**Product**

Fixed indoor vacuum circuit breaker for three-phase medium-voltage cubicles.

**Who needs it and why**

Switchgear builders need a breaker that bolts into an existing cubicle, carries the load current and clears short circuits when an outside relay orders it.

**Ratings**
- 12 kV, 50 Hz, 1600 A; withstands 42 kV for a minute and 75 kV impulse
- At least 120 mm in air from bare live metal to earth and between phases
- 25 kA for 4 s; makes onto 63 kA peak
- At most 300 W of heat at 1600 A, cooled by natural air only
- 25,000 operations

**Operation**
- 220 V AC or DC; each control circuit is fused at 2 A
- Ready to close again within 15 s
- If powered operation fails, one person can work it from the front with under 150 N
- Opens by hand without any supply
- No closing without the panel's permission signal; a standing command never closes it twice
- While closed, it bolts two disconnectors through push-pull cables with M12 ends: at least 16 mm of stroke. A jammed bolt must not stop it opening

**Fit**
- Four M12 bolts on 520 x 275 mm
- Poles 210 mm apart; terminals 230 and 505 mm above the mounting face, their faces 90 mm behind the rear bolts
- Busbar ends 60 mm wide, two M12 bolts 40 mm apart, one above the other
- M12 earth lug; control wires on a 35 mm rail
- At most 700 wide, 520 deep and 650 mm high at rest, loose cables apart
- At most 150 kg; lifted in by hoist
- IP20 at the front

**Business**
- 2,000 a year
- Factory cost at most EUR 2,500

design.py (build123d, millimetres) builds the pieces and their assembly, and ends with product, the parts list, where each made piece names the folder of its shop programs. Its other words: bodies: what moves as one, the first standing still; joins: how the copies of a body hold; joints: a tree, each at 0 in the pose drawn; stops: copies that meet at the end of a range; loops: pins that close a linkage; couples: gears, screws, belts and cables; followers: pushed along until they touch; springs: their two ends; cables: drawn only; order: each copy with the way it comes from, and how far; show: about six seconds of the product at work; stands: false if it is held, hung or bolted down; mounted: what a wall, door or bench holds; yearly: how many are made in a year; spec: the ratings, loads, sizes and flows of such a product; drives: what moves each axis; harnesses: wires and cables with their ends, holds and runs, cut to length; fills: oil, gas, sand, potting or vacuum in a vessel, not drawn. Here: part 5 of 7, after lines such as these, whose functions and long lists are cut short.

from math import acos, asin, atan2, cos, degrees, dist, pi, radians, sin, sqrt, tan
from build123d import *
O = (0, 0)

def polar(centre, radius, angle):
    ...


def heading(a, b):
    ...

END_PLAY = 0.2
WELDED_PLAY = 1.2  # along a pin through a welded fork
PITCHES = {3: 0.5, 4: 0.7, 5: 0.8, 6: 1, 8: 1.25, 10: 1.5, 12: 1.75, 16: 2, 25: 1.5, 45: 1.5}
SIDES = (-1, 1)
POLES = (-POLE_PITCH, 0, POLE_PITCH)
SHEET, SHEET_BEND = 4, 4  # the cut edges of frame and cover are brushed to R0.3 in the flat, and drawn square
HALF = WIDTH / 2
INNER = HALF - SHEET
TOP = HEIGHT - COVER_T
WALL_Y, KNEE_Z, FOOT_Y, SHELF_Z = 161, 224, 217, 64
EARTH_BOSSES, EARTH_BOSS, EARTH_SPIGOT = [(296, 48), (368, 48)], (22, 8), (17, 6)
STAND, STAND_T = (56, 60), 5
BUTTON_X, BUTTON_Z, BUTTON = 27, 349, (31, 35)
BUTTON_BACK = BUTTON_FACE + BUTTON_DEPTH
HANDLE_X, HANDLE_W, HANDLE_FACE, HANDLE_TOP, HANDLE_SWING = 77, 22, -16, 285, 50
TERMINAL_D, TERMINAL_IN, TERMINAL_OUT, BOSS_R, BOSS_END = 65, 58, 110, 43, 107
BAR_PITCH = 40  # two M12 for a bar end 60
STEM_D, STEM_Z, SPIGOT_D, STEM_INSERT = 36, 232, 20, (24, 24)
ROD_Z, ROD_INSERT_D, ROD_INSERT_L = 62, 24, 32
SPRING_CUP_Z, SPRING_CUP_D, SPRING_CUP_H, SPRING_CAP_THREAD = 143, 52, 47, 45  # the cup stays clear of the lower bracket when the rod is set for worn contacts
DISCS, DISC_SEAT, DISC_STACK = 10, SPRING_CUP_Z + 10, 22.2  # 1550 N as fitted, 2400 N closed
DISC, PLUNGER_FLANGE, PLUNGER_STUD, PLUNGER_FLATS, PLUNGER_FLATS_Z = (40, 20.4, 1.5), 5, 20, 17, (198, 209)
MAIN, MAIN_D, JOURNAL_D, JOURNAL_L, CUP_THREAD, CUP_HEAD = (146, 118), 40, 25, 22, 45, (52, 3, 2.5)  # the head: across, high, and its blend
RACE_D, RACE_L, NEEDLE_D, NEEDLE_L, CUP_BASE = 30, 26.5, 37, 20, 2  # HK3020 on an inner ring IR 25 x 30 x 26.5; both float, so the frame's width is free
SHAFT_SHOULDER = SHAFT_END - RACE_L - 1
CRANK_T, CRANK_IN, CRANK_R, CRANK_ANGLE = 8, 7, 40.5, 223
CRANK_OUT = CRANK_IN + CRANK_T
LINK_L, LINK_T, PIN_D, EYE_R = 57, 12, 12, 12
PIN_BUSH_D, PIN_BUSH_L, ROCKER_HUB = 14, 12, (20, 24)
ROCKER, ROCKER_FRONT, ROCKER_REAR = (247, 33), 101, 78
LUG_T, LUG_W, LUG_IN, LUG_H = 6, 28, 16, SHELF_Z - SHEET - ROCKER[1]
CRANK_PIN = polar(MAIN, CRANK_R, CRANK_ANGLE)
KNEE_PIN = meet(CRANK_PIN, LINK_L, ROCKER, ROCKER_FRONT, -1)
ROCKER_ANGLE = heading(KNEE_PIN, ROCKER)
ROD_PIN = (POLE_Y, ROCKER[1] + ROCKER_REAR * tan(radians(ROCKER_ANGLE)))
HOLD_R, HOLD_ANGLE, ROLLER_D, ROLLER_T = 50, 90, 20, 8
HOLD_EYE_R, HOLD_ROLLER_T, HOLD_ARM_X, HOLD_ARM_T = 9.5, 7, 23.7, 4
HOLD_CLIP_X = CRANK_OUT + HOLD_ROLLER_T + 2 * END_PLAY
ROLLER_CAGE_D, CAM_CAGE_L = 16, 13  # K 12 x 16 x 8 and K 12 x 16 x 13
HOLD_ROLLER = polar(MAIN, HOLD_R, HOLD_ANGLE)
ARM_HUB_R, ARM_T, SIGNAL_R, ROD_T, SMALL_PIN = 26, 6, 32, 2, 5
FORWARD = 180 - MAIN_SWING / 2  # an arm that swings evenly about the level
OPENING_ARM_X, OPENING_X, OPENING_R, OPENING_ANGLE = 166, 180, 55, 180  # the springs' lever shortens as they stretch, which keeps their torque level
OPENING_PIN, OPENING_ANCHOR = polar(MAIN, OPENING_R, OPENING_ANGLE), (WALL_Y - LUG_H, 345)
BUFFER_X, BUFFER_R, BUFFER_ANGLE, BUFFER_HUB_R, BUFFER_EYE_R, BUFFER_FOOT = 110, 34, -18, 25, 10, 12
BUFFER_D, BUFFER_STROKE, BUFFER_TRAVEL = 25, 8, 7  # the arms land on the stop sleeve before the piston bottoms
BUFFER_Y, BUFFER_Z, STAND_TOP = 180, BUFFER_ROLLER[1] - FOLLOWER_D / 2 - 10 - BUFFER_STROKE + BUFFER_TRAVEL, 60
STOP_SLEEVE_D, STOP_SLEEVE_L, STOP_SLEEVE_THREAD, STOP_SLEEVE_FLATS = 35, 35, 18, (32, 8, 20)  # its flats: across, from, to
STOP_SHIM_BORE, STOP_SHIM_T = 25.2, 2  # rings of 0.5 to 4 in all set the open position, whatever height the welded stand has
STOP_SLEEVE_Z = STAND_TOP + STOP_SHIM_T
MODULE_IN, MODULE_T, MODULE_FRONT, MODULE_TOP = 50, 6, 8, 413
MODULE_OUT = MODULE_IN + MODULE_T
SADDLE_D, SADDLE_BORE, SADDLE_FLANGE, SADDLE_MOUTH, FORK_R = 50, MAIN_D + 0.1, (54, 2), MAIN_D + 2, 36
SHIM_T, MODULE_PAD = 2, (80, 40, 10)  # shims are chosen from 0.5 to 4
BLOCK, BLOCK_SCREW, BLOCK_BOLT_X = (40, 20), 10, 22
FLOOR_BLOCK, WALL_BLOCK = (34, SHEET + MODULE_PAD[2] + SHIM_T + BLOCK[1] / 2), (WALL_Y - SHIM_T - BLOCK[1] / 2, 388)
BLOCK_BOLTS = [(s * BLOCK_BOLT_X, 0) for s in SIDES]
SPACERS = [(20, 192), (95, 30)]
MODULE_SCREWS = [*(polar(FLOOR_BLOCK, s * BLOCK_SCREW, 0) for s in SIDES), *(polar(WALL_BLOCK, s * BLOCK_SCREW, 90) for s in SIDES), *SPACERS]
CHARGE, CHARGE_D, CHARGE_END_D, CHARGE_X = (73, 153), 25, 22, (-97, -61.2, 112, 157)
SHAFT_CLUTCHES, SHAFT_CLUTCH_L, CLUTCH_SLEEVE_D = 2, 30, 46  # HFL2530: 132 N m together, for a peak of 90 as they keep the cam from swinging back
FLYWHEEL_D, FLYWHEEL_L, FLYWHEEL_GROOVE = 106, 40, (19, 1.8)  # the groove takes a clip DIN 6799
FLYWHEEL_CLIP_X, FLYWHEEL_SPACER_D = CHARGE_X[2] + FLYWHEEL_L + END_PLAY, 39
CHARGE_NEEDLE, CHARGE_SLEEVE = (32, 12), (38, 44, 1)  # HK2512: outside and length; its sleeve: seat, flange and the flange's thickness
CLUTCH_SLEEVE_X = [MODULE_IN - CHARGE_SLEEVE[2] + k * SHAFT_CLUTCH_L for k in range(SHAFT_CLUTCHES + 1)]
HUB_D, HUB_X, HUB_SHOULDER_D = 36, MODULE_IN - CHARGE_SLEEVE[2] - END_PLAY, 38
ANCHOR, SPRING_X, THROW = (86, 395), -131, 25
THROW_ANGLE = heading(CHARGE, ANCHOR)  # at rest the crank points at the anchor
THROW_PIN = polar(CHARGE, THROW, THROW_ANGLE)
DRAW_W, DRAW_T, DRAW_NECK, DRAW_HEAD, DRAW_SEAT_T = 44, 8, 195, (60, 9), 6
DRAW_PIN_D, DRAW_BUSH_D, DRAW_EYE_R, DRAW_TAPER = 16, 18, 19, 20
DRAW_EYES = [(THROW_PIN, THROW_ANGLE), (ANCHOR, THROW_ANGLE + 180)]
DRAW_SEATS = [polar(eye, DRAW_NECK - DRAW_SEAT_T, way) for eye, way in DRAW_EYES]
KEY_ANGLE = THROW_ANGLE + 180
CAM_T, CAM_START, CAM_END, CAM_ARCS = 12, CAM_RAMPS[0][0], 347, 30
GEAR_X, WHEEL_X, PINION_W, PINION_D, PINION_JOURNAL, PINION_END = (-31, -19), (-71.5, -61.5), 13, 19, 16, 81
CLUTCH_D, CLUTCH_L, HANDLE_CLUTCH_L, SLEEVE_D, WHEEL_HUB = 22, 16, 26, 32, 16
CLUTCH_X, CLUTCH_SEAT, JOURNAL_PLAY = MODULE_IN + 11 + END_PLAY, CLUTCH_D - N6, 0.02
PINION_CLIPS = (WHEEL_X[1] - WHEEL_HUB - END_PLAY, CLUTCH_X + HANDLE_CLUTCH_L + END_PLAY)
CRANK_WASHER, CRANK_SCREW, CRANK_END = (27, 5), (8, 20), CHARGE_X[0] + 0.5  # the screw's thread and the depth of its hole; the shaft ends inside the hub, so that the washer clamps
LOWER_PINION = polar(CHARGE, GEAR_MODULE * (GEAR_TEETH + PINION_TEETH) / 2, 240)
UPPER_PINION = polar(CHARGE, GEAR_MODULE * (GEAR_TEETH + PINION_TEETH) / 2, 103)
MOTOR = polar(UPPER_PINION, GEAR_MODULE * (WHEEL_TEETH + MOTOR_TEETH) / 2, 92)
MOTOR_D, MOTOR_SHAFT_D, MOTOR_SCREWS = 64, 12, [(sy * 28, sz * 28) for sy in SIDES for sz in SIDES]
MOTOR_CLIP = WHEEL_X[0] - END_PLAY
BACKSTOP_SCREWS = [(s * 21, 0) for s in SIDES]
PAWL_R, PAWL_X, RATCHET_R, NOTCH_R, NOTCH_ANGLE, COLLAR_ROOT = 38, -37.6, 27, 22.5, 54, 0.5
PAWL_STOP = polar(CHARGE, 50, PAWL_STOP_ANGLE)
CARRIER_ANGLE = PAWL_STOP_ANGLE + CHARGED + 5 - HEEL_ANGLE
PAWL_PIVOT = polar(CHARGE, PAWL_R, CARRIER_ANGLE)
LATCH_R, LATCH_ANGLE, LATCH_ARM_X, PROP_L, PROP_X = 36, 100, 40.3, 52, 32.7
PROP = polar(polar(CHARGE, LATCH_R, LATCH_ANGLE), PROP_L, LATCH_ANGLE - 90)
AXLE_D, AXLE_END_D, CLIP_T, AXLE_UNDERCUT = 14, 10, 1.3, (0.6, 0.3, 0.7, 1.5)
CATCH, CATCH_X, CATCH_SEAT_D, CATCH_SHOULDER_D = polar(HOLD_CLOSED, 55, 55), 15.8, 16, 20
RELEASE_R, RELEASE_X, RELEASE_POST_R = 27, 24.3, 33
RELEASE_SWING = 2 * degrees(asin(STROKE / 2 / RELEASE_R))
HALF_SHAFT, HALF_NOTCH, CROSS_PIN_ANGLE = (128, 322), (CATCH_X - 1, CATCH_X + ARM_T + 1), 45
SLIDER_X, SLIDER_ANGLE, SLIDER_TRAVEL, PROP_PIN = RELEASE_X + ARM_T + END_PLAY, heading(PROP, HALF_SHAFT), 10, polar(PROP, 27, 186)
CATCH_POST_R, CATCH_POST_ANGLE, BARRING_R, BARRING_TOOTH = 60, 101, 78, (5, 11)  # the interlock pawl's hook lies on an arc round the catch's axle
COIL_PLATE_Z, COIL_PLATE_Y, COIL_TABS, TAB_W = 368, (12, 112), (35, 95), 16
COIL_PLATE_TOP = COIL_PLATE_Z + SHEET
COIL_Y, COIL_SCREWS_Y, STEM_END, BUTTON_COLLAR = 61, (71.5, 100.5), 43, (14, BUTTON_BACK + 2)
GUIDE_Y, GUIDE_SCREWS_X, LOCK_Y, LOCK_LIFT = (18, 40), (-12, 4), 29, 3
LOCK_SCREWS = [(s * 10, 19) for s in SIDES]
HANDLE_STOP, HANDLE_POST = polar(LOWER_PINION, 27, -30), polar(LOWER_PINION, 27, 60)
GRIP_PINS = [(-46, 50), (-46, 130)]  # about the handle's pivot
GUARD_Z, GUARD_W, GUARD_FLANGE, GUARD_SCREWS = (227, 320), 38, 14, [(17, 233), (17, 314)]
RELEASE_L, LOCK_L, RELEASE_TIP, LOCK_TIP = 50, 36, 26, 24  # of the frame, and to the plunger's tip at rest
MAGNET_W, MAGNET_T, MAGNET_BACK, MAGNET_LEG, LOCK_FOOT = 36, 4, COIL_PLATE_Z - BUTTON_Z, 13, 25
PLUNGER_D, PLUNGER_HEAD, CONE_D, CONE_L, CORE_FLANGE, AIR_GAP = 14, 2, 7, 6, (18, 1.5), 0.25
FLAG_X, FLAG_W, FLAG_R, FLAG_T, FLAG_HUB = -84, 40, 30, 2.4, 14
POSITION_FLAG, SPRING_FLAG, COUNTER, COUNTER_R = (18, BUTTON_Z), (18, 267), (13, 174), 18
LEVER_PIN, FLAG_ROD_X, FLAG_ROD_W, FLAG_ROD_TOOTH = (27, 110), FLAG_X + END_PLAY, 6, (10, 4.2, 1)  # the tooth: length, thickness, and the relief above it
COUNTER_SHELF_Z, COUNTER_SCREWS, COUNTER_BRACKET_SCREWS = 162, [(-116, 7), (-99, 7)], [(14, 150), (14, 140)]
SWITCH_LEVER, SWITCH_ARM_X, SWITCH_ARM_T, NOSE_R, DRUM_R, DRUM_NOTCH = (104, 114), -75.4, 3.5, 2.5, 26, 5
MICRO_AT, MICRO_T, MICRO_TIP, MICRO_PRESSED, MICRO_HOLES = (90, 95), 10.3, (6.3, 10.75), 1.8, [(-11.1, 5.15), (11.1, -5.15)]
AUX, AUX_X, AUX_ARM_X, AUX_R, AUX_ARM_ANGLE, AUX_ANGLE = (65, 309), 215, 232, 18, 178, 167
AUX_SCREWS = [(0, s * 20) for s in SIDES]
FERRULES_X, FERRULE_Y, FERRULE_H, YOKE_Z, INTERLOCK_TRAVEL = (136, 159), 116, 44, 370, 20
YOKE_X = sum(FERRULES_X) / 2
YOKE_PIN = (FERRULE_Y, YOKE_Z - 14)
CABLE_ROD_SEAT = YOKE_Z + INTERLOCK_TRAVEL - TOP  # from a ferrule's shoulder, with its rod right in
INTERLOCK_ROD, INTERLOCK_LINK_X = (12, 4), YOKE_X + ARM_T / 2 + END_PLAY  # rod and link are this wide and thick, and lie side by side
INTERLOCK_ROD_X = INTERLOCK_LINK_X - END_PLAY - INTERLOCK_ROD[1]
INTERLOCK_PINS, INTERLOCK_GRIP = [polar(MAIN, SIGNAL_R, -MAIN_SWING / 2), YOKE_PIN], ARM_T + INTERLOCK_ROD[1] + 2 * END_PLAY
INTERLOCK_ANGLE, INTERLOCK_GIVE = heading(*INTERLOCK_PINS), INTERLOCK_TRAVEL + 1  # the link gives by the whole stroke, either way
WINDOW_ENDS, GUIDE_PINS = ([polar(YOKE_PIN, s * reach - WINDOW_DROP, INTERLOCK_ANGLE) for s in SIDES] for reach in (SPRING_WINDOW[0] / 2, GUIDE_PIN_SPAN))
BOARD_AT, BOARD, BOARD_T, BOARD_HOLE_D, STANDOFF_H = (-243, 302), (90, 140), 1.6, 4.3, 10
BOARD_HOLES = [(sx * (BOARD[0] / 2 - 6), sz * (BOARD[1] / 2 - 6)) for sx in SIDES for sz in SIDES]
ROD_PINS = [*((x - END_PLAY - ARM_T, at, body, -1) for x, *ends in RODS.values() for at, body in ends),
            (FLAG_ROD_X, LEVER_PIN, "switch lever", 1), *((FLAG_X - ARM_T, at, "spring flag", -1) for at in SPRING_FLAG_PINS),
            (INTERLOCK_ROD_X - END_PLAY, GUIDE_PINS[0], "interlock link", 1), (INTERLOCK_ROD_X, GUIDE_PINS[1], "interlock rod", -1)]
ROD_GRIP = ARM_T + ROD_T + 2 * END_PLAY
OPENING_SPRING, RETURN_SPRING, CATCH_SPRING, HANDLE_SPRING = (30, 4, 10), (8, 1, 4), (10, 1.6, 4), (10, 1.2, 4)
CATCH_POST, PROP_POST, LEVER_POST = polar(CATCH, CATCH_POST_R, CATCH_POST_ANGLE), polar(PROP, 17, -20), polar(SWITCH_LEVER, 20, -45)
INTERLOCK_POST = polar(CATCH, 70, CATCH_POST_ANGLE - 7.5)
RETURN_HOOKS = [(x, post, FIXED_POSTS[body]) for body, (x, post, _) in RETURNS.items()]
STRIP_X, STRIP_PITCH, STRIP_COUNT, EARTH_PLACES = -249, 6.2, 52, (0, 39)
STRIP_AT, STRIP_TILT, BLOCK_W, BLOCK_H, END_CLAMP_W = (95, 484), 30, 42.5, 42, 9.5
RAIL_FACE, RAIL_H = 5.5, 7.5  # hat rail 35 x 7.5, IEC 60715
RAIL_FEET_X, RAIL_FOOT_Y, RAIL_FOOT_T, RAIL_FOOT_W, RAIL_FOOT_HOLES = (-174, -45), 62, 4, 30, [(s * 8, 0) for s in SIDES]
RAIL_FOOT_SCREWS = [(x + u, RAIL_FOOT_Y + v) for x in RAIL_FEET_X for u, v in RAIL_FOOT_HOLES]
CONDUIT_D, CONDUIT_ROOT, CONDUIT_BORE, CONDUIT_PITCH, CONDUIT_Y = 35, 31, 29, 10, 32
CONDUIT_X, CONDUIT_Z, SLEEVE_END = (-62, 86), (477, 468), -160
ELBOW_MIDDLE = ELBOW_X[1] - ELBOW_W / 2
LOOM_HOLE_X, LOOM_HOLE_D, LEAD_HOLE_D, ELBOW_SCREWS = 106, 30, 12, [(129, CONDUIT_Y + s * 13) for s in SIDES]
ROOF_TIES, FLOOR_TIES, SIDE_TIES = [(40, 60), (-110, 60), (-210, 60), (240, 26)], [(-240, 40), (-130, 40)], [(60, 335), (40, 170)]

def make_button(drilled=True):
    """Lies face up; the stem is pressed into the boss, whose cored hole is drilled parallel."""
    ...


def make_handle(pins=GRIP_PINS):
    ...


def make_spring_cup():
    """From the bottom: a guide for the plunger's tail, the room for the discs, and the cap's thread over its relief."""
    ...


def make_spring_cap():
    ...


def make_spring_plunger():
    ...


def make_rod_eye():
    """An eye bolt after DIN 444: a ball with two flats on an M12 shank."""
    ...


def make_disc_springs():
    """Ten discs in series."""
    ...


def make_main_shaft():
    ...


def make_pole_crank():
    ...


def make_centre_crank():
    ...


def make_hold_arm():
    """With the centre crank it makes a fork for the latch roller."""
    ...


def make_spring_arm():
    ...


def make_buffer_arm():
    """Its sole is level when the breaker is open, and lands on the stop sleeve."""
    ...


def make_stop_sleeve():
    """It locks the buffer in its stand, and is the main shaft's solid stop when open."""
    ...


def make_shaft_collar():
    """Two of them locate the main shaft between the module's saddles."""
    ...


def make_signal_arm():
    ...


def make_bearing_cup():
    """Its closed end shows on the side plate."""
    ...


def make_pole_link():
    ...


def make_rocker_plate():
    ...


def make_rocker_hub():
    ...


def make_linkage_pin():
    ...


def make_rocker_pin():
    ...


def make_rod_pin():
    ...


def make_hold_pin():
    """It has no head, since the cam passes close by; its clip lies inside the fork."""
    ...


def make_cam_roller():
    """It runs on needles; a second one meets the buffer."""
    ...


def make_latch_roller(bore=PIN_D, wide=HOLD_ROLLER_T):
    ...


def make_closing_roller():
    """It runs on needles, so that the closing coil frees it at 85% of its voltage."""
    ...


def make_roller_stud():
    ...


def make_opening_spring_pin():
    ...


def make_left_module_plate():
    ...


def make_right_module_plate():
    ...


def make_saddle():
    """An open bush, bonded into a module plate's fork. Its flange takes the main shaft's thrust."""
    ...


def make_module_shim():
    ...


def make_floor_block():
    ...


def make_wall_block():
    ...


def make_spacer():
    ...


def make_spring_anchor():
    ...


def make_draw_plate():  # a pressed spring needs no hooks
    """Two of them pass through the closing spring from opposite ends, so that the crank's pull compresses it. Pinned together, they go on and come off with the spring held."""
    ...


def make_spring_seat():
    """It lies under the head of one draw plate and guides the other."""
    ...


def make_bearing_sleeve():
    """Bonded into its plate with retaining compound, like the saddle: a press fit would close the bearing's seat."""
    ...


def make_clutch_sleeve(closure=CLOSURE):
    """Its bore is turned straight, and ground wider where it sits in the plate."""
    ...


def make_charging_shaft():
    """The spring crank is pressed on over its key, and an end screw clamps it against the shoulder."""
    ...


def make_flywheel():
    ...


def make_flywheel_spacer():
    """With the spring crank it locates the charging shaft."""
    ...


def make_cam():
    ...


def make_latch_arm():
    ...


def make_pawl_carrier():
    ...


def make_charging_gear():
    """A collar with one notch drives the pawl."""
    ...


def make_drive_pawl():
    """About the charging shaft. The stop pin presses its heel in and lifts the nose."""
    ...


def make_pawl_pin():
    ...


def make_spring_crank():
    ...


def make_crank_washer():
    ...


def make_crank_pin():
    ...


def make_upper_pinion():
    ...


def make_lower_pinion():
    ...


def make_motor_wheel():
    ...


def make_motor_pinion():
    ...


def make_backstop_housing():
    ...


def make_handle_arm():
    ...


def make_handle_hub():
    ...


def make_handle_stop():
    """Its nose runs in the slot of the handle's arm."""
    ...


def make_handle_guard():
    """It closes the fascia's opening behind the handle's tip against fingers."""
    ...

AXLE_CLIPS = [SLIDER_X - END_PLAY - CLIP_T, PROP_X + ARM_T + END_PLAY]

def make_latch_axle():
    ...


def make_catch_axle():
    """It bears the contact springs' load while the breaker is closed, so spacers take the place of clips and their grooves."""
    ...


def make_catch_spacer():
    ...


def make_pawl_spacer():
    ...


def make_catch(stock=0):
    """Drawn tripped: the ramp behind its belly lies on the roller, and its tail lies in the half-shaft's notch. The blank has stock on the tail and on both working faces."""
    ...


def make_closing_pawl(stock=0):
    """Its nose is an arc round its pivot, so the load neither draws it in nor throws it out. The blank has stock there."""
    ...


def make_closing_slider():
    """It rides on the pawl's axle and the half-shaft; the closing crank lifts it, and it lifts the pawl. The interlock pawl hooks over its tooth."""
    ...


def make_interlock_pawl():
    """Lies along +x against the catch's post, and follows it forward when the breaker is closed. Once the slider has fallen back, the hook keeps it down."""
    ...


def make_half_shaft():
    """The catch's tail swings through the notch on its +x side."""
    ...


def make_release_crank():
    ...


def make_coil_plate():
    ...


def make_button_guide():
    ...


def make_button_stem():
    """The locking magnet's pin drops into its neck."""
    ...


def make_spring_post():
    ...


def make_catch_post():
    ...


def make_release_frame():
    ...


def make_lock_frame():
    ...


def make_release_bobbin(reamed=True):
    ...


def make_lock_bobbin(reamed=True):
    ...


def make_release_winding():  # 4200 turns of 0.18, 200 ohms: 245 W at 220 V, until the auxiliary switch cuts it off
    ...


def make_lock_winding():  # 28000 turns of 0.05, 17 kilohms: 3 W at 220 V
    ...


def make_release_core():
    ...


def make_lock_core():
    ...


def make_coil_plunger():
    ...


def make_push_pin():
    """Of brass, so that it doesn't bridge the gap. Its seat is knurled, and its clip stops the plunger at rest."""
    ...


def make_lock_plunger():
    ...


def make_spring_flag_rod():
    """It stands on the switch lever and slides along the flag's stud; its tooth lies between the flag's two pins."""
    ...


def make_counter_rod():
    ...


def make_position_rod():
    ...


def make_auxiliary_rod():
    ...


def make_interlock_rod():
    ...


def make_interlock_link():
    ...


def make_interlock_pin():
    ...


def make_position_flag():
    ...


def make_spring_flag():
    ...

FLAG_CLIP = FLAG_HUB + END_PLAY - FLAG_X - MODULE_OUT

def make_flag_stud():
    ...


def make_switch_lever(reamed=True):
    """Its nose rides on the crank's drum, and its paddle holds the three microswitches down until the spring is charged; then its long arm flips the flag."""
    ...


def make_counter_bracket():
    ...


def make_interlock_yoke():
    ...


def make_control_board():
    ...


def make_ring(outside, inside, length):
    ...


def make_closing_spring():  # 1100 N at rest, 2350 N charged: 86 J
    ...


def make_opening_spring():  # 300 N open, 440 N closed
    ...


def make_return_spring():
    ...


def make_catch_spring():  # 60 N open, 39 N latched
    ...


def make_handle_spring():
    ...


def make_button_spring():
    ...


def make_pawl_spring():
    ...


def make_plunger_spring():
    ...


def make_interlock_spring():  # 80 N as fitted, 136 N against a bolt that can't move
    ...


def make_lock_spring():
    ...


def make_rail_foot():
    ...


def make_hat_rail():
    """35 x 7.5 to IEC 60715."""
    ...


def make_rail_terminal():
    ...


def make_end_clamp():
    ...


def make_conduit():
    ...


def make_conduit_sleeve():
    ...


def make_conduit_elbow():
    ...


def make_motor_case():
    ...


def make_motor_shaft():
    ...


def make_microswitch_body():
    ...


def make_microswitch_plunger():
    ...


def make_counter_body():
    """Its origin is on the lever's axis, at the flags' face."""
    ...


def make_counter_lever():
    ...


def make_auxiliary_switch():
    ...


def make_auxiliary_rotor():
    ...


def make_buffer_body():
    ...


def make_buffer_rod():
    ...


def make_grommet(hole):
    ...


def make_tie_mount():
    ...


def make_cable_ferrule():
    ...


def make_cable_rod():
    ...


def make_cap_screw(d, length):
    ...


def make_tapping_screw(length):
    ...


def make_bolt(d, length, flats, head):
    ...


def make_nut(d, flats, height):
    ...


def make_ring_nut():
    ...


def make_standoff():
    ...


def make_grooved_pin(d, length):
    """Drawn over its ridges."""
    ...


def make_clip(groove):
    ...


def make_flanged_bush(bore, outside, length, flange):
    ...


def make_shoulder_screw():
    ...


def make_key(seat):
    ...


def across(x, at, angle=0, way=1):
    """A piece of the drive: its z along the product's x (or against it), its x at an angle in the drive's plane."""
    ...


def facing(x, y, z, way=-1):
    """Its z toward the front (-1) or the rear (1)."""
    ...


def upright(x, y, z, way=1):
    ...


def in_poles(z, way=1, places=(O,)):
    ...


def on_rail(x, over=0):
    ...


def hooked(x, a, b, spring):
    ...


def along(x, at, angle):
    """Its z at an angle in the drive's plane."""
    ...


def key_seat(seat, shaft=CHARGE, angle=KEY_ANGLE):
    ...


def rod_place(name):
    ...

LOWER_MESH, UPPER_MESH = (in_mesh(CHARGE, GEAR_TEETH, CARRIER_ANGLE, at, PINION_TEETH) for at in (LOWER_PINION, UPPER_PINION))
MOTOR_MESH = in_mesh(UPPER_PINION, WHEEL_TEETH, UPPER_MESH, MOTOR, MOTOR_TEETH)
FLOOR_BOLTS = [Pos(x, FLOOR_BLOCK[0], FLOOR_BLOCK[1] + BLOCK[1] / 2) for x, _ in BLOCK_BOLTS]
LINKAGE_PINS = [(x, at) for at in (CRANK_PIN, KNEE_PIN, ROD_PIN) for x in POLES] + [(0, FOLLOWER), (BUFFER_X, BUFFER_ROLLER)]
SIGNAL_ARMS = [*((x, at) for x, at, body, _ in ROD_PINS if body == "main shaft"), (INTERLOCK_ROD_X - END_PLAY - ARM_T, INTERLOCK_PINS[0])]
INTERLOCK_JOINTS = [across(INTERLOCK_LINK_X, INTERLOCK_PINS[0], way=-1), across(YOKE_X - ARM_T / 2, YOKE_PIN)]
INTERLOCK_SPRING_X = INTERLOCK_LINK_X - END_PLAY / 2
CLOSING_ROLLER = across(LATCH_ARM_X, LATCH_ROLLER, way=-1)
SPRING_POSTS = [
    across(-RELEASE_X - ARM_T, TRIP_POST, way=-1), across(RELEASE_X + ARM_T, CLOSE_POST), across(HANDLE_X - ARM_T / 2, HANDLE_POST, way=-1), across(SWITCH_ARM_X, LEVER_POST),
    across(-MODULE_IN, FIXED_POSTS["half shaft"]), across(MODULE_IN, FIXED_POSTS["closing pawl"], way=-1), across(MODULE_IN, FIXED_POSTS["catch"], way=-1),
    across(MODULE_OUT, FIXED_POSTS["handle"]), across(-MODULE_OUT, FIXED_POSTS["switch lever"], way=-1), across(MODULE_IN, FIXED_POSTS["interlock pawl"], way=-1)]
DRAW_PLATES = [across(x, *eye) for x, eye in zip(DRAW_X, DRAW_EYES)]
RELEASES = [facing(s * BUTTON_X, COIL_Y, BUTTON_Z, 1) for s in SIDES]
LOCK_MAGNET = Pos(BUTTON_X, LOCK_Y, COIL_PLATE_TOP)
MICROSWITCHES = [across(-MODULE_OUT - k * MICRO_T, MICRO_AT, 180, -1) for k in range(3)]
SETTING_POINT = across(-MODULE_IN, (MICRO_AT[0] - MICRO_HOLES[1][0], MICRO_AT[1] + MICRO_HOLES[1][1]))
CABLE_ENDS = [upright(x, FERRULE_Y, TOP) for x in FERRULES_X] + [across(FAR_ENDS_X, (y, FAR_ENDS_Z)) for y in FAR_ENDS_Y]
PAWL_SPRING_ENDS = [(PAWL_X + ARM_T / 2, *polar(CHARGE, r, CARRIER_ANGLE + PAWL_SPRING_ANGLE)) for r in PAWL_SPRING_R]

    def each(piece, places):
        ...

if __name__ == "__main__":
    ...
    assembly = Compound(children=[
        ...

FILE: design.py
        *each(make_spring_cup(), in_poles(SPRING_CUP_Z)),  # Spring cup
        *each(make_disc_springs(), in_poles(DISC_SEAT)),  # Disc springs
        *each(make_spring_plunger(), in_poles(DISC_SEAT)),  # Spring plunger
        *each(make_spring_cap(), in_poles(DISC_SEAT + DISC_STACK + PLUNGER_FLANGE)),  # Spring cap
        *each(make_rod_eye(), in_poles(ROD_PIN[1])),  # Rod eye
        *each(make_nut(12, 18, 6), in_poles(ROD_Z, -1)),  # Eye nut

        across(0, MAIN) * make_main_shaft(),  # Main shaft-1
        *each(make_pole_crank(), [across(x + s * CRANK_IN, MAIN, CRANK_ANGLE, s) for x in POLES[::2] for s in SIDES]),  # Pole crank
        *each(make_centre_crank(), [across(x, MAIN) for x in (-CRANK_OUT, CRANK_IN)]),  # Centre crank
        *each(make_spring_arm(), [across(s * OPENING_ARM_X, MAIN, OPENING_ANGLE, s) for s in SIDES]),  # Spring arm
        across(HOLD_ARM_X, MAIN, HOLD_ANGLE) * make_hold_arm(),  # Hold arm-1
        *each(make_buffer_arm(), [across(BUFFER_X + x, MAIN) for x in (-CRANK_OUT, CRANK_IN)]),  # Buffer arm
        *each(make_shaft_collar(), [across(s * (MODULE_IN - SADDLE_FLANGE[1] - END_PLAY), MAIN, way=-s) for s in SIDES]),  # Shaft collar
        *each(make_signal_arm(), [across(x, MAIN, heading(MAIN, at)) for x, at in SIGNAL_ARMS]),  # Signal arm
        *each(make_bearing_cup(), [across(s * HALF, MAIN, way=s) for s in SIDES]),  # Bearing cup
        *each(make_ring(NEEDLE_D, RACE_D + 0.04, NEEDLE_L), [across(s * (INNER - JOURNAL_L), MAIN, way=s) for s in SIDES]),  # Needle bearing
        *each(make_ring(RACE_D, JOURNAL_D, RACE_L), [across(s * SHAFT_SHOULDER, MAIN, way=s) for s in SIDES]),  # Inner ring
        *each(make_ring_nut(), [across(s * INNER, MAIN, way=-s) for s in SIDES]),  # Ring nut
        *each(make_pole_link(), [across(x - LINK_T / 2, CRANK_PIN, heading(CRANK_PIN, KNEE_PIN)) for x in POLES]),  # Pole link
        *each(make_rocker_plate(), [across(x + s * CRANK_IN, ROCKER, ROCKER_ANGLE, s) for x in POLES for s in SIDES]),  # Rocker plate
        *each(make_rocker_hub(), [across(x, ROCKER) for x in POLES]),  # Rocker hub
        *each(make_ring(PIN_BUSH_D, PIN_D, PIN_BUSH_L), [across(x - PIN_BUSH_L / 2, at) for x in POLES for at in (CRANK_PIN, KNEE_PIN)]),  # Link bush
        *each(make_ring(PIN_BUSH_D, PIN_D, PIN_BUSH_L), [across(x + s * CRANK_OUT, ROCKER, way=-s) for x in POLES for s in SIDES]),  # Rocker bush
        *each(make_rocker_pin(), [across(x - LUG_IN - LUG_T, ROCKER) for x in POLES]),  # Rocker pin
        *each(make_clip(9), [across(x + LUG_IN + LUG_T + WELDED_PLAY, ROCKER, 90) for x in POLES]),  # Rocker clip
        *each(make_linkage_pin(), [across(x - CRANK_OUT, at) for x, at in LINKAGE_PINS]),  # Linkage pin

        *each(make_clip(9), [across(x + CRANK_OUT + WELDED_PLAY, at, 270 * (x == BUFFER_X)) for x, at in LINKAGE_PINS]),  # Linkage clip
        *each(make_cam_roller(), [across(x, at) for x, at in LINKAGE_PINS[-2:]]),  # Cam roller
        *each(make_ring(ROLLER_CAGE_D, PIN_D, CAM_CAGE_L), [across(x - CAM_CAGE_L / 2, at) for x, at in LINKAGE_PINS[-2:]]),  # Cam cage
        across(CRANK_OUT, HOLD_ROLLER) * make_latch_roller(),  # Latch roller-1
        across(0, HOLD_ROLLER) * make_hold_pin(),  # Hold pin-1
        across(HOLD_CLIP_X, HOLD_ROLLER, 270) * make_clip(9),  # Hold clip-1
        CLOSING_ROLLER * make_closing_roller(),  # Closing roller-1
        CLOSING_ROLLER * Pos(0, 0, END_PLAY) * make_ring(ROLLER_CAGE_D, PIN_D, ROLLER_T),  # Roller cage-1
        CLOSING_ROLLER * make_roller_stud(),  # Roller stud-1
        *each(make_opening_spring_pin(), [across(s * (OPENING_ARM_X + ARM_T), at, way=s) for at in (OPENING_PIN, OPENING_ANCHOR) for s in SIDES]),  # Opening spring pin
        *each(make_opening_spring(), [hooked(s * OPENING_X, OPENING_PIN, OPENING_ANCHOR, OPENING_SPRING) for s in SIDES]),  # Opening spring
        Pos(BUFFER_X, BUFFER_Y, BUFFER_Z) * make_buffer_body(),  # Buffer body-1
        Pos(BUFFER_X, BUFFER_Y, BUFFER_Z - BUFFER_TRAVEL) * make_buffer_rod(),  # Buffer rod-1
        Pos(BUFFER_X, BUFFER_Y, STAND_TOP) * make_ring(STOP_SLEEVE_D, STOP_SHIM_BORE, STOP_SHIM_T),  # Buffer shim-1
        Pos(BUFFER_X, BUFFER_Y, STOP_SLEEVE_Z) * make_stop_sleeve(),  # Stop sleeve-1

        across(-MODULE_OUT, O) * make_left_module_plate(),  # Left module plate-1
        across(MODULE_IN, O) * make_right_module_plate(),  # Right module plate-1
        across(0, FLOOR_BLOCK) * make_floor_block(),  # Floor block-1
        across(0, WALL_BLOCK, 90) * make_wall_block(),  # Wall block-1
        *each(make_spacer(), [across(0, at) for at in SPACERS]),  # Spacer
        *each(make_cap_screw(8, 20), [across(s * MODULE_OUT, at, way=s) for s in SIDES for at in MODULE_SCREWS]),  # Module screw
        *each(make_bolt(8, 25, 13, 5.3), [facing(s * BLOCK_BOLT_X, WALL_Y + SHEET + 1.6, WALL_BLOCK[1], 1) for s in SIDES]),  # Module bolt
        *each(make_ring(16, 8.4, 1.6), [facing(s * BLOCK_BOLT_X, WALL_Y + SHEET, WALL_BLOCK[1], 1) for s in SIDES]),  # Module washer
        *each(make_ring(16, 8.4, 1.6), FLOOR_BOLTS),  # Floor washer
        *each(make_bolt(8, 35, 13, 5.3), [place * Pos(0, 0, 1.6) for place in FLOOR_BOLTS]),  # Floor screw
        *each(make_module_shim(), [Pos(0, FLOOR_BLOCK[0], SHEET + MODULE_PAD[2]), facing(0, WALL_Y, WALL_BLOCK[1])]),  # Module shim
        *each(make_saddle(), [across(s * MODULE_IN, MAIN, way=s) for s in SIDES]),  # Saddle
        across(0, ANCHOR, way=-1) * make_spring_anchor(),  # Spring anchor-1
        across(-MODULE_IN, CHARGE) * make_bearing_sleeve(),  # Bearing sleeve-1
        across(CHARGE_SLEEVE[2] - MODULE_IN, CHARGE, way=-1) * make_ring(CHARGE_NEEDLE[0], CHARGE_D + 0.03, CHARGE_NEEDLE[1]),  # Shaft bearing-1
        across(0, CHARGE) * make_clutch_sleeve(),  # Clutch sleeve-1
        *each(make_ring(CHARGE_NEEDLE[0], CHARGE_D + 0.03, SHAFT_CLUTCH_L), [across(x, CHARGE) for x in CLUTCH_SLEEVE_X[:-1]]),  # Shaft clutch
        *each(make_flanged_bush(PINION_JOURNAL + 0.03, 18, 12, 24), [across(s * MODULE_IN, at, way=-s) for s in SIDES for at in (LOWER_PINION, UPPER_PINION)]),  # Pinion bush
        across(0, CHARGE, KEY_ANGLE) * make_charging_shaft(),  # Charging shaft-1
        key_seat("crank") * make_key("crank"),  # Crank key-1
        key_seat("carrier") * make_key("carrier"),  # Carrier key-1
        key_seat("cam") * make_key("cam"),  # Cam key-1
        key_seat("flywheel") * make_key("flywheel"),  # Flywheel key-1
        across(0, CHARGE) * make_flywheel_spacer(),  # Flywheel spacer-1
        across(CHARGE_X[2], CHARGE, KEY_ANGLE) * make_flywheel(),  # Flywheel-1
        across(FLYWHEEL_CLIP_X, CHARGE) * make_clip(FLYWHEEL_GROOVE[0]),  # Flywheel clip-1
        across(-HUB_X, CHARGE, CARRIER_ANGLE) * make_pawl_carrier(),  # Pawl carrier-1
        across(PAWL_X - END_PLAY, PAWL_PIVOT) * make_pawl_pin(),  # Pawl pin-1
        across(PAWL_X, CHARGE, CARRIER_ANGLE) * make_drive_pawl(),  # Drive pawl-1
        Plane(PAWL_SPRING_ENDS[0], z_dir=Vector(PAWL_SPRING_ENDS[1]) - PAWL_SPRING_ENDS[0]).location * make_pawl_spring(),  # Pawl spring-1
        across(-MODULE_OUT, PAWL_STOP) * make_grooved_pin(8, 24),  # Pawl stop-1
        across(GEAR_X[0], CHARGE, CARRIER_ANGLE) * make_charging_gear(),  # Charging gear-1
        across(-CAM_T / 2, CHARGE) * make_cam(),  # Cam-1
        across(LATCH_ARM_X, CHARGE) * make_latch_arm(),  # Latch arm-1
        across(CHARGE_X[0], CHARGE, THROW_ANGLE) * make_spring_crank(),  # Spring crank-1
        across(CHARGE_X[0], CHARGE, way=-1) * make_crank_washer(),  # Crank washer-1
        across(CHARGE_X[0] - CRANK_WASHER[1], CHARGE, way=-1) * make_cap_screw(8, 20),  # Crank screw-1
        across(CHARGE_X[0], THROW_PIN, way=-1) * make_crank_pin(),  # Crank pin-1
        *each(make_draw_plate(), DRAW_PLATES),  # Draw plate
        *each(make_ring(DRAW_BUSH_D, DRAW_PIN_D, DRAW_T), DRAW_PLATES),  # Draw bush
        *each(make_clip(12), [place * Pos(0, 0, -END_PLAY - CLIP_T) for place in DRAW_PLATES]),  # Draw clip
        *each(make_spring_seat(), [along(SPRING_X, at, way) for at, (_, way) in zip(DRAW_SEATS, DRAW_EYES)]),  # Spring seat
        along(SPRING_X, DRAW_SEATS[1], THROW_ANGLE) * make_closing_spring(),  # Closing spring-1
        across(0, UPPER_PINION, UPPER_MESH) * make_upper_pinion(),  # Upper pinion-1
        across(0, LOWER_PINION, LOWER_MESH) * make_lower_pinion(),  # Lower pinion-1
        key_seat("wheel", UPPER_PINION, UPPER_MESH) * make_key("wheel"),  # Wheel key-1
        across(WHEEL_X[1], UPPER_PINION, UPPER_MESH) * make_motor_wheel(),  # Motor wheel-1
        across(WHEEL_X[1], MOTOR, MOTOR_MESH) * make_motor_pinion(),  # Motor pinion-1
        across(-MODULE_IN, MOTOR) * make_motor_case(),  # Motor case-1
        across(0, MOTOR, MOTOR_MESH) * make_motor_shaft(),  # Motor shaft-1
        key_seat("motor", MOTOR, MOTOR_MESH) * make_key("motor"),  # Motor key-1
        across(MOTOR_CLIP, MOTOR, way=-1) * make_clip(9),  # Motor clip-1
        *each(make_cap_screw(5, 16), [across(-MODULE_OUT, (MOTOR[0] + u, MOTOR[1] + v), way=-1) for u, v in MOTOR_SCREWS]),  # Motor screw
        across(MODULE_OUT + 6, UPPER_PINION) * make_ring(CLUTCH_D, PINION_JOURNAL + 0.03, CLUTCH_L),  # Roller clutch-1
        across(CLUTCH_X, LOWER_PINION) * make_ring(CLUTCH_D, PINION_JOURNAL + 0.03, HANDLE_CLUTCH_L),  # Handle clutch-1
        *each(make_clip(12), [across(PINION_CLIPS[0] - CLIP_T, UPPER_PINION), across(PINION_CLIPS[1], LOWER_PINION, 90)]),  # Pinion clip
        across(MODULE_OUT, UPPER_PINION) * make_backstop_housing(),  # Backstop housing-1
        *each(make_cap_screw(5, 10), [across(MODULE_OUT + 5, (UPPER_PINION[0] + u, UPPER_PINION[1] + v)) for u, v in BACKSTOP_SCREWS]),  # Backstop screw
        across(HANDLE_X - ARM_T / 2, LOWER_PINION) * make_handle_arm(),  # Handle arm-1
        across(CLUTCH_X, LOWER_PINION) * make_handle_hub(),  # Handle hub-1
        across(HANDLE_X, LOWER_PINION) * make_handle(),  # Handle-1
        *each(make_grooved_pin(4, 20), [across(HANDLE_X - 10, (LOWER_PINION[0] + u, LOWER_PINION[1] + v)) for u, v in GRIP_PINS]),  # Handle pin
        across(MODULE_OUT, HANDLE_STOP) * make_handle_stop(),  # Handle stop-1
        across(MODULE_IN, HANDLE_STOP, way=-1) * make_nut(10, 16, 8.4),  # Stop nut-1
        Pos(MODULE_OUT, 0, 0) * make_handle_guard(),  # Handle guard-1
        *each(make_cap_screw(4, 8), [across(MODULE_OUT + ROD_T, at) for at in GUARD_SCREWS]),  # Guard screw
        across(0, PROP) * make_latch_axle(),  # Latch axle-1
        across(0, CATCH) * make_catch_axle(),  # Catch axle-1
        across(0, CATCH) * make_catch_spacer(),  # Catch spacer-1
        across(0, CATCH) * make_pawl_spacer(),  # Pawl spacer-1
        *each(make_clip(12), [across(x, PROP, 270) for x in AXLE_CLIPS]),  # Axle clip
        across(CATCH_X, CATCH) * make_catch(),  # Catch-1
        across(CATCH_X + ARM_T, CATCH_POST) * make_catch_post(),  # Catch post-1
        across(PROP_X, PROP) * make_closing_pawl(),  # Closing pawl-1
        across(PROP_X + ARM_T - 10, PROP_PIN) * make_grooved_pin(6, 10),  # Closing pawl pin-1
        across(SLIDER_X + END_PLAY / 2, CATCH, CATCH_POST_ANGLE) * make_interlock_pawl(),  # Interlock pawl-1
        *each(make_grooved_pin(RETURN_SPRING[2], 16), [across(MODULE_IN - 0.5, at, way=-1) for at in (PROP_POST, INTERLOCK_POST)]),  # Hook pin
        across(SLIDER_X, PROP, SLIDER_ANGLE) * make_closing_slider(),  # Closing slider-1
        across(0, HALF_SHAFT, heading(HALF_SHAFT, CATCH)) * make_half_shaft(),  # Half shaft-1
        *each(make_release_crank(), [across(-RELEASE_X - ARM_T, HALF_SHAFT, -RELEASE_SWING / 2), across(RELEASE_X, HALF_SHAFT, RELEASE_SWING / 2)]),  # Release crank
        across(-RELEASE_X - ARM_T / 2, HALF_SHAFT, CROSS_PIN_ANGLE - RELEASE_SWING / 2) * across(-10, O) * make_grooved_pin(3, 20),  # Cross pin-1
        across(PROP_X, HALF_SHAFT, 180) * make_clip(9),  # Crank clip-1
        *each(make_spring_post(), SPRING_POSTS),  # Spring post
        *each(make_return_spring(), [hooked(*hooks, RETURN_SPRING) for hooks in RETURN_HOOKS[:-2]]),  # Return spring
        hooked(*RETURN_HOOKS[-2], CATCH_SPRING) * make_catch_spring(),  # Catch spring-1
        hooked(*RETURN_HOOKS[-1], HANDLE_SPRING) * make_handle_spring(),  # Handle spring-1
        Pos(0, 0, COIL_PLATE_Z) * make_coil_plate(),  # Coil plate-1
        *each(make_release_frame(), RELEASES),  # Release frame
        *each(make_release_bobbin(), RELEASES),  # Release bobbin
        *each(make_release_winding(), RELEASES),  # Release winding
        *each(make_release_core(), RELEASES),  # Release core
        *each(make_coil_plunger(), RELEASES),  # Coil plunger
        *each(make_push_pin(), RELEASES),  # Push pin
        *each(make_clip(4), [place * Pos(0, 0, RELEASE_L + CORE_FLANGE[1]) for place in RELEASES]),  # Push clip
        *each(make_plunger_spring(), [facing(s * BUTTON_X, COIL_Y, BUTTON_Z) for s in SIDES]),  # Plunger spring
        *each(make_cap_screw(4, 8), [Pos(s * BUTTON_X, y, COIL_PLATE_TOP) for s in SIDES for y in COIL_SCREWS_Y]),  # Coil screw
        Pos(0, LOCK_Y, BUTTON_Z) * make_button_guide(),  # Button guide-1
        *each(make_cap_screw(5, 16), [Pos(x, LOCK_Y, COIL_PLATE_TOP) for x in GUIDE_SCREWS_X]),  # Guide screw
        *each(make_button_stem(), [facing(s * BUTTON_X, 0, BUTTON_Z, 1) for s in SIDES]),  # Button stem
        *each(make_button_spring(), [facing(s * BUTTON_X, BUTTON_COLLAR[1], BUTTON_Z, 1) for s in SIDES]),  # Button spring
        *each(make_clip(6), [facing(s * BUTTON_X, GUIDE_Y[1], BUTTON_Z, 1) for s in SIDES]),  # Button clip
        facing(-BUTTON_X, BUTTON_BACK, BUTTON_Z) * make_button(),  # Open button-1
        facing(BUTTON_X, BUTTON_BACK, BUTTON_Z) * make_button(),  # Close button-1
        LOCK_MAGNET * make_lock_frame(),  # Lock frame-1
        LOCK_MAGNET * make_lock_bobbin(),  # Lock bobbin-1
        LOCK_MAGNET * make_lock_winding(),  # Lock winding-1
        LOCK_MAGNET * make_lock_core(),  # Lock core-1
        LOCK_MAGNET * make_lock_plunger(),  # Lock plunger-1
        LOCK_MAGNET * Pos(0, 0, LOCK_TIP) * make_lock_spring(),  # Lock spring-1
        *each(make_cap_screw(4, 8), [LOCK_MAGNET * Pos(*at, MAGNET_T) for at in LOCK_SCREWS]),  # Magnet screw

        across(FLAG_ROD_X, LEVER_PIN) * make_spring_flag_rod(),  # Spring flag rod-1
        rod_place("Counter rod") * make_counter_rod(),  # Counter rod-1
        rod_place("Position rod") * make_position_rod(),  # Position rod-1
        rod_place("Auxiliary rod") * make_auxiliary_rod(),  # Auxiliary rod-1
        across(INTERLOCK_ROD_X, INTERLOCK_PINS[0], INTERLOCK_ANGLE) * make_interlock_rod(),  # Interlock rod-1
        across(INTERLOCK_LINK_X, YOKE_PIN, INTERLOCK_ANGLE + 180) * make_interlock_link(),  # Interlock link-1
        along(INTERLOCK_SPRING_X, WINDOW_ENDS[0], INTERLOCK_ANGLE) * make_interlock_spring(),  # Interlock spring-1
        *each(make_interlock_pin(), INTERLOCK_JOINTS),  # Interlock pin
        *each(make_clip(4), [place * Pos(0, 0, INTERLOCK_GRIP) for place in INTERLOCK_JOINTS]),  # Interlock clip
        *each(make_rod_pin(), [across(x + ROD_GRIP * (way < 0), at, way=way) for x, at, _, way in ROD_PINS]),  # Rod pin
        *each(make_clip(4), [across(x + ROD_GRIP * (way > 0), at, 270 * (body == "counter lever"), way) for x, at, body, way in ROD_PINS]),  # Rod clip
        *each(make_flag_stud(), [across(-MODULE_OUT, at, way=-1) for at in (POSITION_FLAG, SPRING_FLAG)]),  # Flag stud
        *each(make_clip(6), [across(-MODULE_OUT - FLAG_CLIP, at, 180, -1) for at in (POSITION_FLAG, SPRING_FLAG)]),  # Flag clip
        across(FLAG_X, POSITION_FLAG) * make_position_flag(),  # Position flag-1
        across(FLAG_X, SPRING_FLAG) * make_spring_flag(),  # Spring flag-1
        across(-MODULE_OUT - END_PLAY, SWITCH_LEVER) * make_switch_lever(),  # Switch lever-1
        across(-MODULE_OUT, SWITCH_LEVER, way=-1) * make_shoulder_screw(),  # Lever screw-1
        *each(make_microswitch_body(), MICROSWITCHES),  # Microswitch
        *each(make_microswitch_plunger(), [place * Pos(0, -MICRO_PRESSED) for place in MICROSWITCHES]),  # Microswitch plunger
        MICROSWITCHES[2] * Pos(*MICRO_HOLES[0], MICRO_T) * make_cap_screw(3, 35),  # Microswitch screw-1
        MICROSWITCHES[2] * Pos(*MICRO_HOLES[1], MICRO_T) * make_cap_screw(3, 40),  # Setting screw-1
        SETTING_POINT * make_ring(7, 3.2, 0.5),  # Setting washer-1
        SETTING_POINT * Pos(0, 0, 0.5) * make_nut(3, 5.5, 2.4),  # Setting nut-1
        Pos(-MODULE_OUT, 0, COUNTER_SHELF_Z) * make_counter_bracket(),  # Counter bracket-1
        *each(make_cap_screw(4, 8), [across(-MODULE_OUT - ROD_T, at, way=-1) for at in COUNTER_BRACKET_SCREWS]),  # Counter bracket screw
        Pos(FLAG_X, *COUNTER) * make_counter_body(),  # Counter-1
        across(FLAG_X, COUNTER, FORWARD) * make_counter_lever(),  # Counter lever-1
        *each(make_cap_screw(3, 8), [upright(*at, COUNTER_SHELF_Z - ROD_T, -1) for at in COUNTER_SCREWS]),  # Counter screw
        across(AUX_X, AUX) * make_auxiliary_switch(),  # Auxiliary switch-1
        across(AUX_X, AUX, AUX_ANGLE) * make_auxiliary_rotor(),  # Auxiliary rotor-1
        *each(make_cap_screw(5, 12), [across(AUX_X + SHEET, (AUX[0] + u, AUX[1] + v)) for u, v in AUX_SCREWS]),  # Auxiliary screw
        Pos(YOKE_X, FERRULE_Y, YOKE_Z) * make_interlock_yoke(),  # Interlock yoke-1

        *each(make_cable_ferrule(), CABLE_ENDS),  # Cable ferrule
        *each(make_cable_rod(), [place * Pos(0, 0, -INTERLOCK_TRAVEL) for place in CABLE_ENDS[:2]] + CABLE_ENDS[2:]),  # Cable rod
        *each(make_nut(12, 18, 6), [place * upright(0, 0, -SHEET, -1) for place in CABLE_ENDS]),  # Ferrule nut
        *each(make_nut(6, 10, 3), [upright(x, FERRULE_Y, z, way) for z, way in ((YOKE_Z + ARM_T, 1), (YOKE_Z, -1)) for x in FERRULES_X]),  # Yoke nut
        *each(make_nut(6, 10, 3), [place * upright(0, 0, CABLE_ROD_SEAT, -s) for s in SIDES for place in CABLE_ENDS[2:]]),  # Bolt nut
        facing(BOARD_AT[0], WALL_Y - STANDOFF_H, BOARD_AT[1]) * make_control_board(),  # Control board-1
        *each(make_standoff(), [facing(BOARD_AT[0] + u, WALL_Y, BOARD_AT[1] + v) for u, v in BOARD_HOLES]),  # Board standoff
        *each(make_cap_screw(4, 8), [facing(BOARD_AT[0] + u, WALL_Y - STANDOFF_H - BOARD_T, BOARD_AT[1] + v) for u, v in BOARD_HOLES]),  # Board screw
        *each(make_tie_mount(), [upright(*at, TOP - SHEET, -1) for at in ROOF_TIES] + [Pos(*at, SHEET) for at in FLOOR_TIES] + [across(-INNER, at, 90) for at in SIDE_TIES]),  # Tie mount
        Pos(LOOM_HOLE_X, CONDUIT_Y, TOP - SHEET) * make_grommet(LOOM_HOLE_D),  # Loom grommet-1
        Pos(0, COIL_Y, COIL_PLATE_Z) * make_grommet(LEAD_HOLE_D),  # Lead grommet-1

        *each(make_rail_foot(), [Pos(x, RAIL_FOOT_Y, TOP) for x in RAIL_FEET_X]),  # Rail foot
        *each(make_cap_screw(4, 8), [Pos(*at, TOP + RAIL_FOOT_T) for at in RAIL_FOOT_SCREWS]),  # Rail foot screw
        on_rail(STRIP_X) * make_hat_rail(),  # Hat rail-1
        *each(make_cap_screw(4, 6), [on_rail(x, RAIL_FACE - RAIL_H + 1) for x in RAIL_FEET_X]),  # Rail screw
        *each(make_rail_terminal(), [on_rail(STRIP_X + k * STRIP_PITCH) for k in range(STRIP_COUNT) if k not in EARTH_PLACES]),  # Rail terminal
        *each(make_rail_terminal(), [on_rail(STRIP_X + k * STRIP_PITCH) for k in EARTH_PLACES]),  # Earth terminal
        on_rail(STRIP_X + STRIP_COUNT * STRIP_PITCH) * make_end_clamp(),  # End clamp-1
        Pos(ELBOW_MIDDLE, CONDUIT_Y, TOP) * make_conduit_elbow(),  # Conduit elbow-1
        *each(make_tapping_screw(13), [upright(*at, TOP - SHEET, -1) for at in ELBOW_SCREWS]),  # Elbow screw
        Pos(CONDUIT_X[1], CONDUIT_Y, CONDUIT_Z[1]) * make_conduit(),  # Conduit-1
        across(CONDUIT_X[0] + 11, (CONDUIT_Y, CONDUIT_Z[0]), way=-1) * make_conduit_sleeve(),  # Conduit sleeve-1
    ])


# ================================================================ the product
PAINT, ZINC, BLACK, BRIGHT, SILVER = "#d4d5d0 paint", "zinc steel", "blackened steel", "stainless steel", "silver"
MILD, SHAFT, FREE, CASE, ALLOY = "mild steel S235", "structural steel S355", "free-cutting steel 11SMnPb30", "case-hardening steel 16MnCr5", "alloy steel 42CrMo4"
X, Y, Z = [1, 0, 0], [0, 1, 0], [0, 0, 1]
LEFT, FRONT, BELOW, OFF_RAIL = [-1, 0, 0], [0, -1, 0], [0, 0, -1], [0, *polar(O, 1, STRIP_TILT + 90)]
THREE = (1, 2, 3)


def made(material, finish, *names, **more):
    return {name: {"folder": name.lower().replace(" ", "_"), "material": material, "finish": finish, **more} for name in names}


def unit(bought, material, finish, grams, **more):
    return {"bought": bought, "material": material, "finish": finish, "grams": grams, **more}


def thread(male, d, start, end, at=O):
    return {"male": male, "d": d, "pitch": PITCHES[d], "from": [*at, start], "to": [*at, end]}


def copies(name, first, last=None):
    return [f"{name}-{k}" for k in range(first, (last or first) + 1)]


def of_pole(name, pole, count=1, skip=0):
    return copies(name, skip + (pole - 1) * count + 1, skip + pole * count)


GEAR_MOTOR = "permanent-magnet gear motor 220 V 70 W, 40 rpm, 9 N m, with a freewheel in its output"
MICRO = "snap-action microswitch V3, plunger, 16 A 250 V, tabs 4.8"
BUFFER = "short-stroke hydraulic shock absorber M25 x 1.5, stroke 8, 80 N m"
STROKE_COUNTER = "mechanical stroke counter, five digits, with lever"
AUX_SWITCH = "rotary auxiliary switch 8 NO + 8 NC, 10 A 250 V, with lever"
CABLE_END = "push-pull cable end M12, rod M6, travel 25"
FLEXIBLE = "laminated flexible connector 60 x 10, 600 mm2, copper foils of 0.05, with press-welded and silver-plated ends 75 wide"

pieces = {
    **made(MILD, PAINT, "Floor plate", "Side plate", "Back wall", "Partition", "Lug", "Switch hanger", "Hook pocket", "Hatch tab", "Hatch cover", "Handle guard"),
    **made(MILD, PAINT, "Earth boss", threads=[thread(False, 12, EARTH_BOSS[1], -EARTH_SPIGOT[1])]),
    **made(MILD, PAINT, "Buffer stand", threads=[thread(False, BUFFER_D, STAND_TOP - SHEET, STAND_TOP - SHEET - STAND_T)]),
    **made(MILD, PAINT, "Module pad", threads=[thread(False, 8, MODULE_PAD[2], 0, at) for at in BLOCK_BOLTS]),
    **made(MILD, PAINT, "Top plate", threads=[thread(False, 4, 0, -SHEET, at) for at in RAIL_FOOT_SCREWS]),
    **made("steel DC01", PAINT, "Front cover"),
    **made("PC-ABS V0", "#cfcdcb plastic", "Fascia"),
    **made("PC-ABS V0", "#c9cdc0 plastic", "Conduit elbow"),
    **made("PC-ABS V0", "#d81e26 plastic", "Open button", folder="button"),
    **made("PC-ABS V0", "#128a3a plastic", "Close button", folder="button"),
    **made("PC-ABS V0", "#1c9a50 plastic", "Position flag"),
    **made("PC-ABS V0", "white plastic", "Spring flag"),
    **made("PA6-GF30", "#b4b4b0 plastic", "Handle"),
    **made("PA6-GF30", "black plastic", "Switch lever"),
    **made("PBT-GF30 V0", "white plastic", "Guide bush"),
    **made("acetal (POM)", "black plastic", "Button guide"),
    **made("PBT-GF30 V0", "#35160e plastic", "Pole lid"),
    **made("aluminium 5052-H32", "#2b2624 paint", "Rating plate"),
    **made("aluminium 6063-T6", "aluminium", "Heat sink"),
    **made("cast epoxy", "#35160e plastic", "Pole tube", "Insulating rod"),
    **made("copper ETP", SILVER, "Upper bracket", "Stem clamp"),
    **made("copper CuCr1Zr", SILVER, "Lower bracket"),
    **made("copper ETP", SILVER, "Terminal", threads=[thread(False, 12, TERMINAL_OUT - TERMINAL_IN, TERMINAL_OUT - TERMINAL_IN - 22, (0, s * BAR_PITCH / 2)) for s in SIDES]),
    **made("copper OFHC", "copper", "Contact cup"),
    **made("copper OFHC", SILVER, "Fixed stem", "Moving stem"),
    **made("stainless steel 304L", BRIGHT, "Stem insert", threads=[thread(False, 12, 0, STEM_INSERT[1])]),
    **made("copper-chromium contact", "copper", "Contact"),
    **made("ceramic Al2O3", "white ceramic", "Ceramic envelope"),
    **made("stainless steel 304L", BRIGHT, "End cap", "End shield", "Bellows shield", "Contact support"),
    **made("stainless steel 304L", BRIGHT, "Vapour shield", set=True),
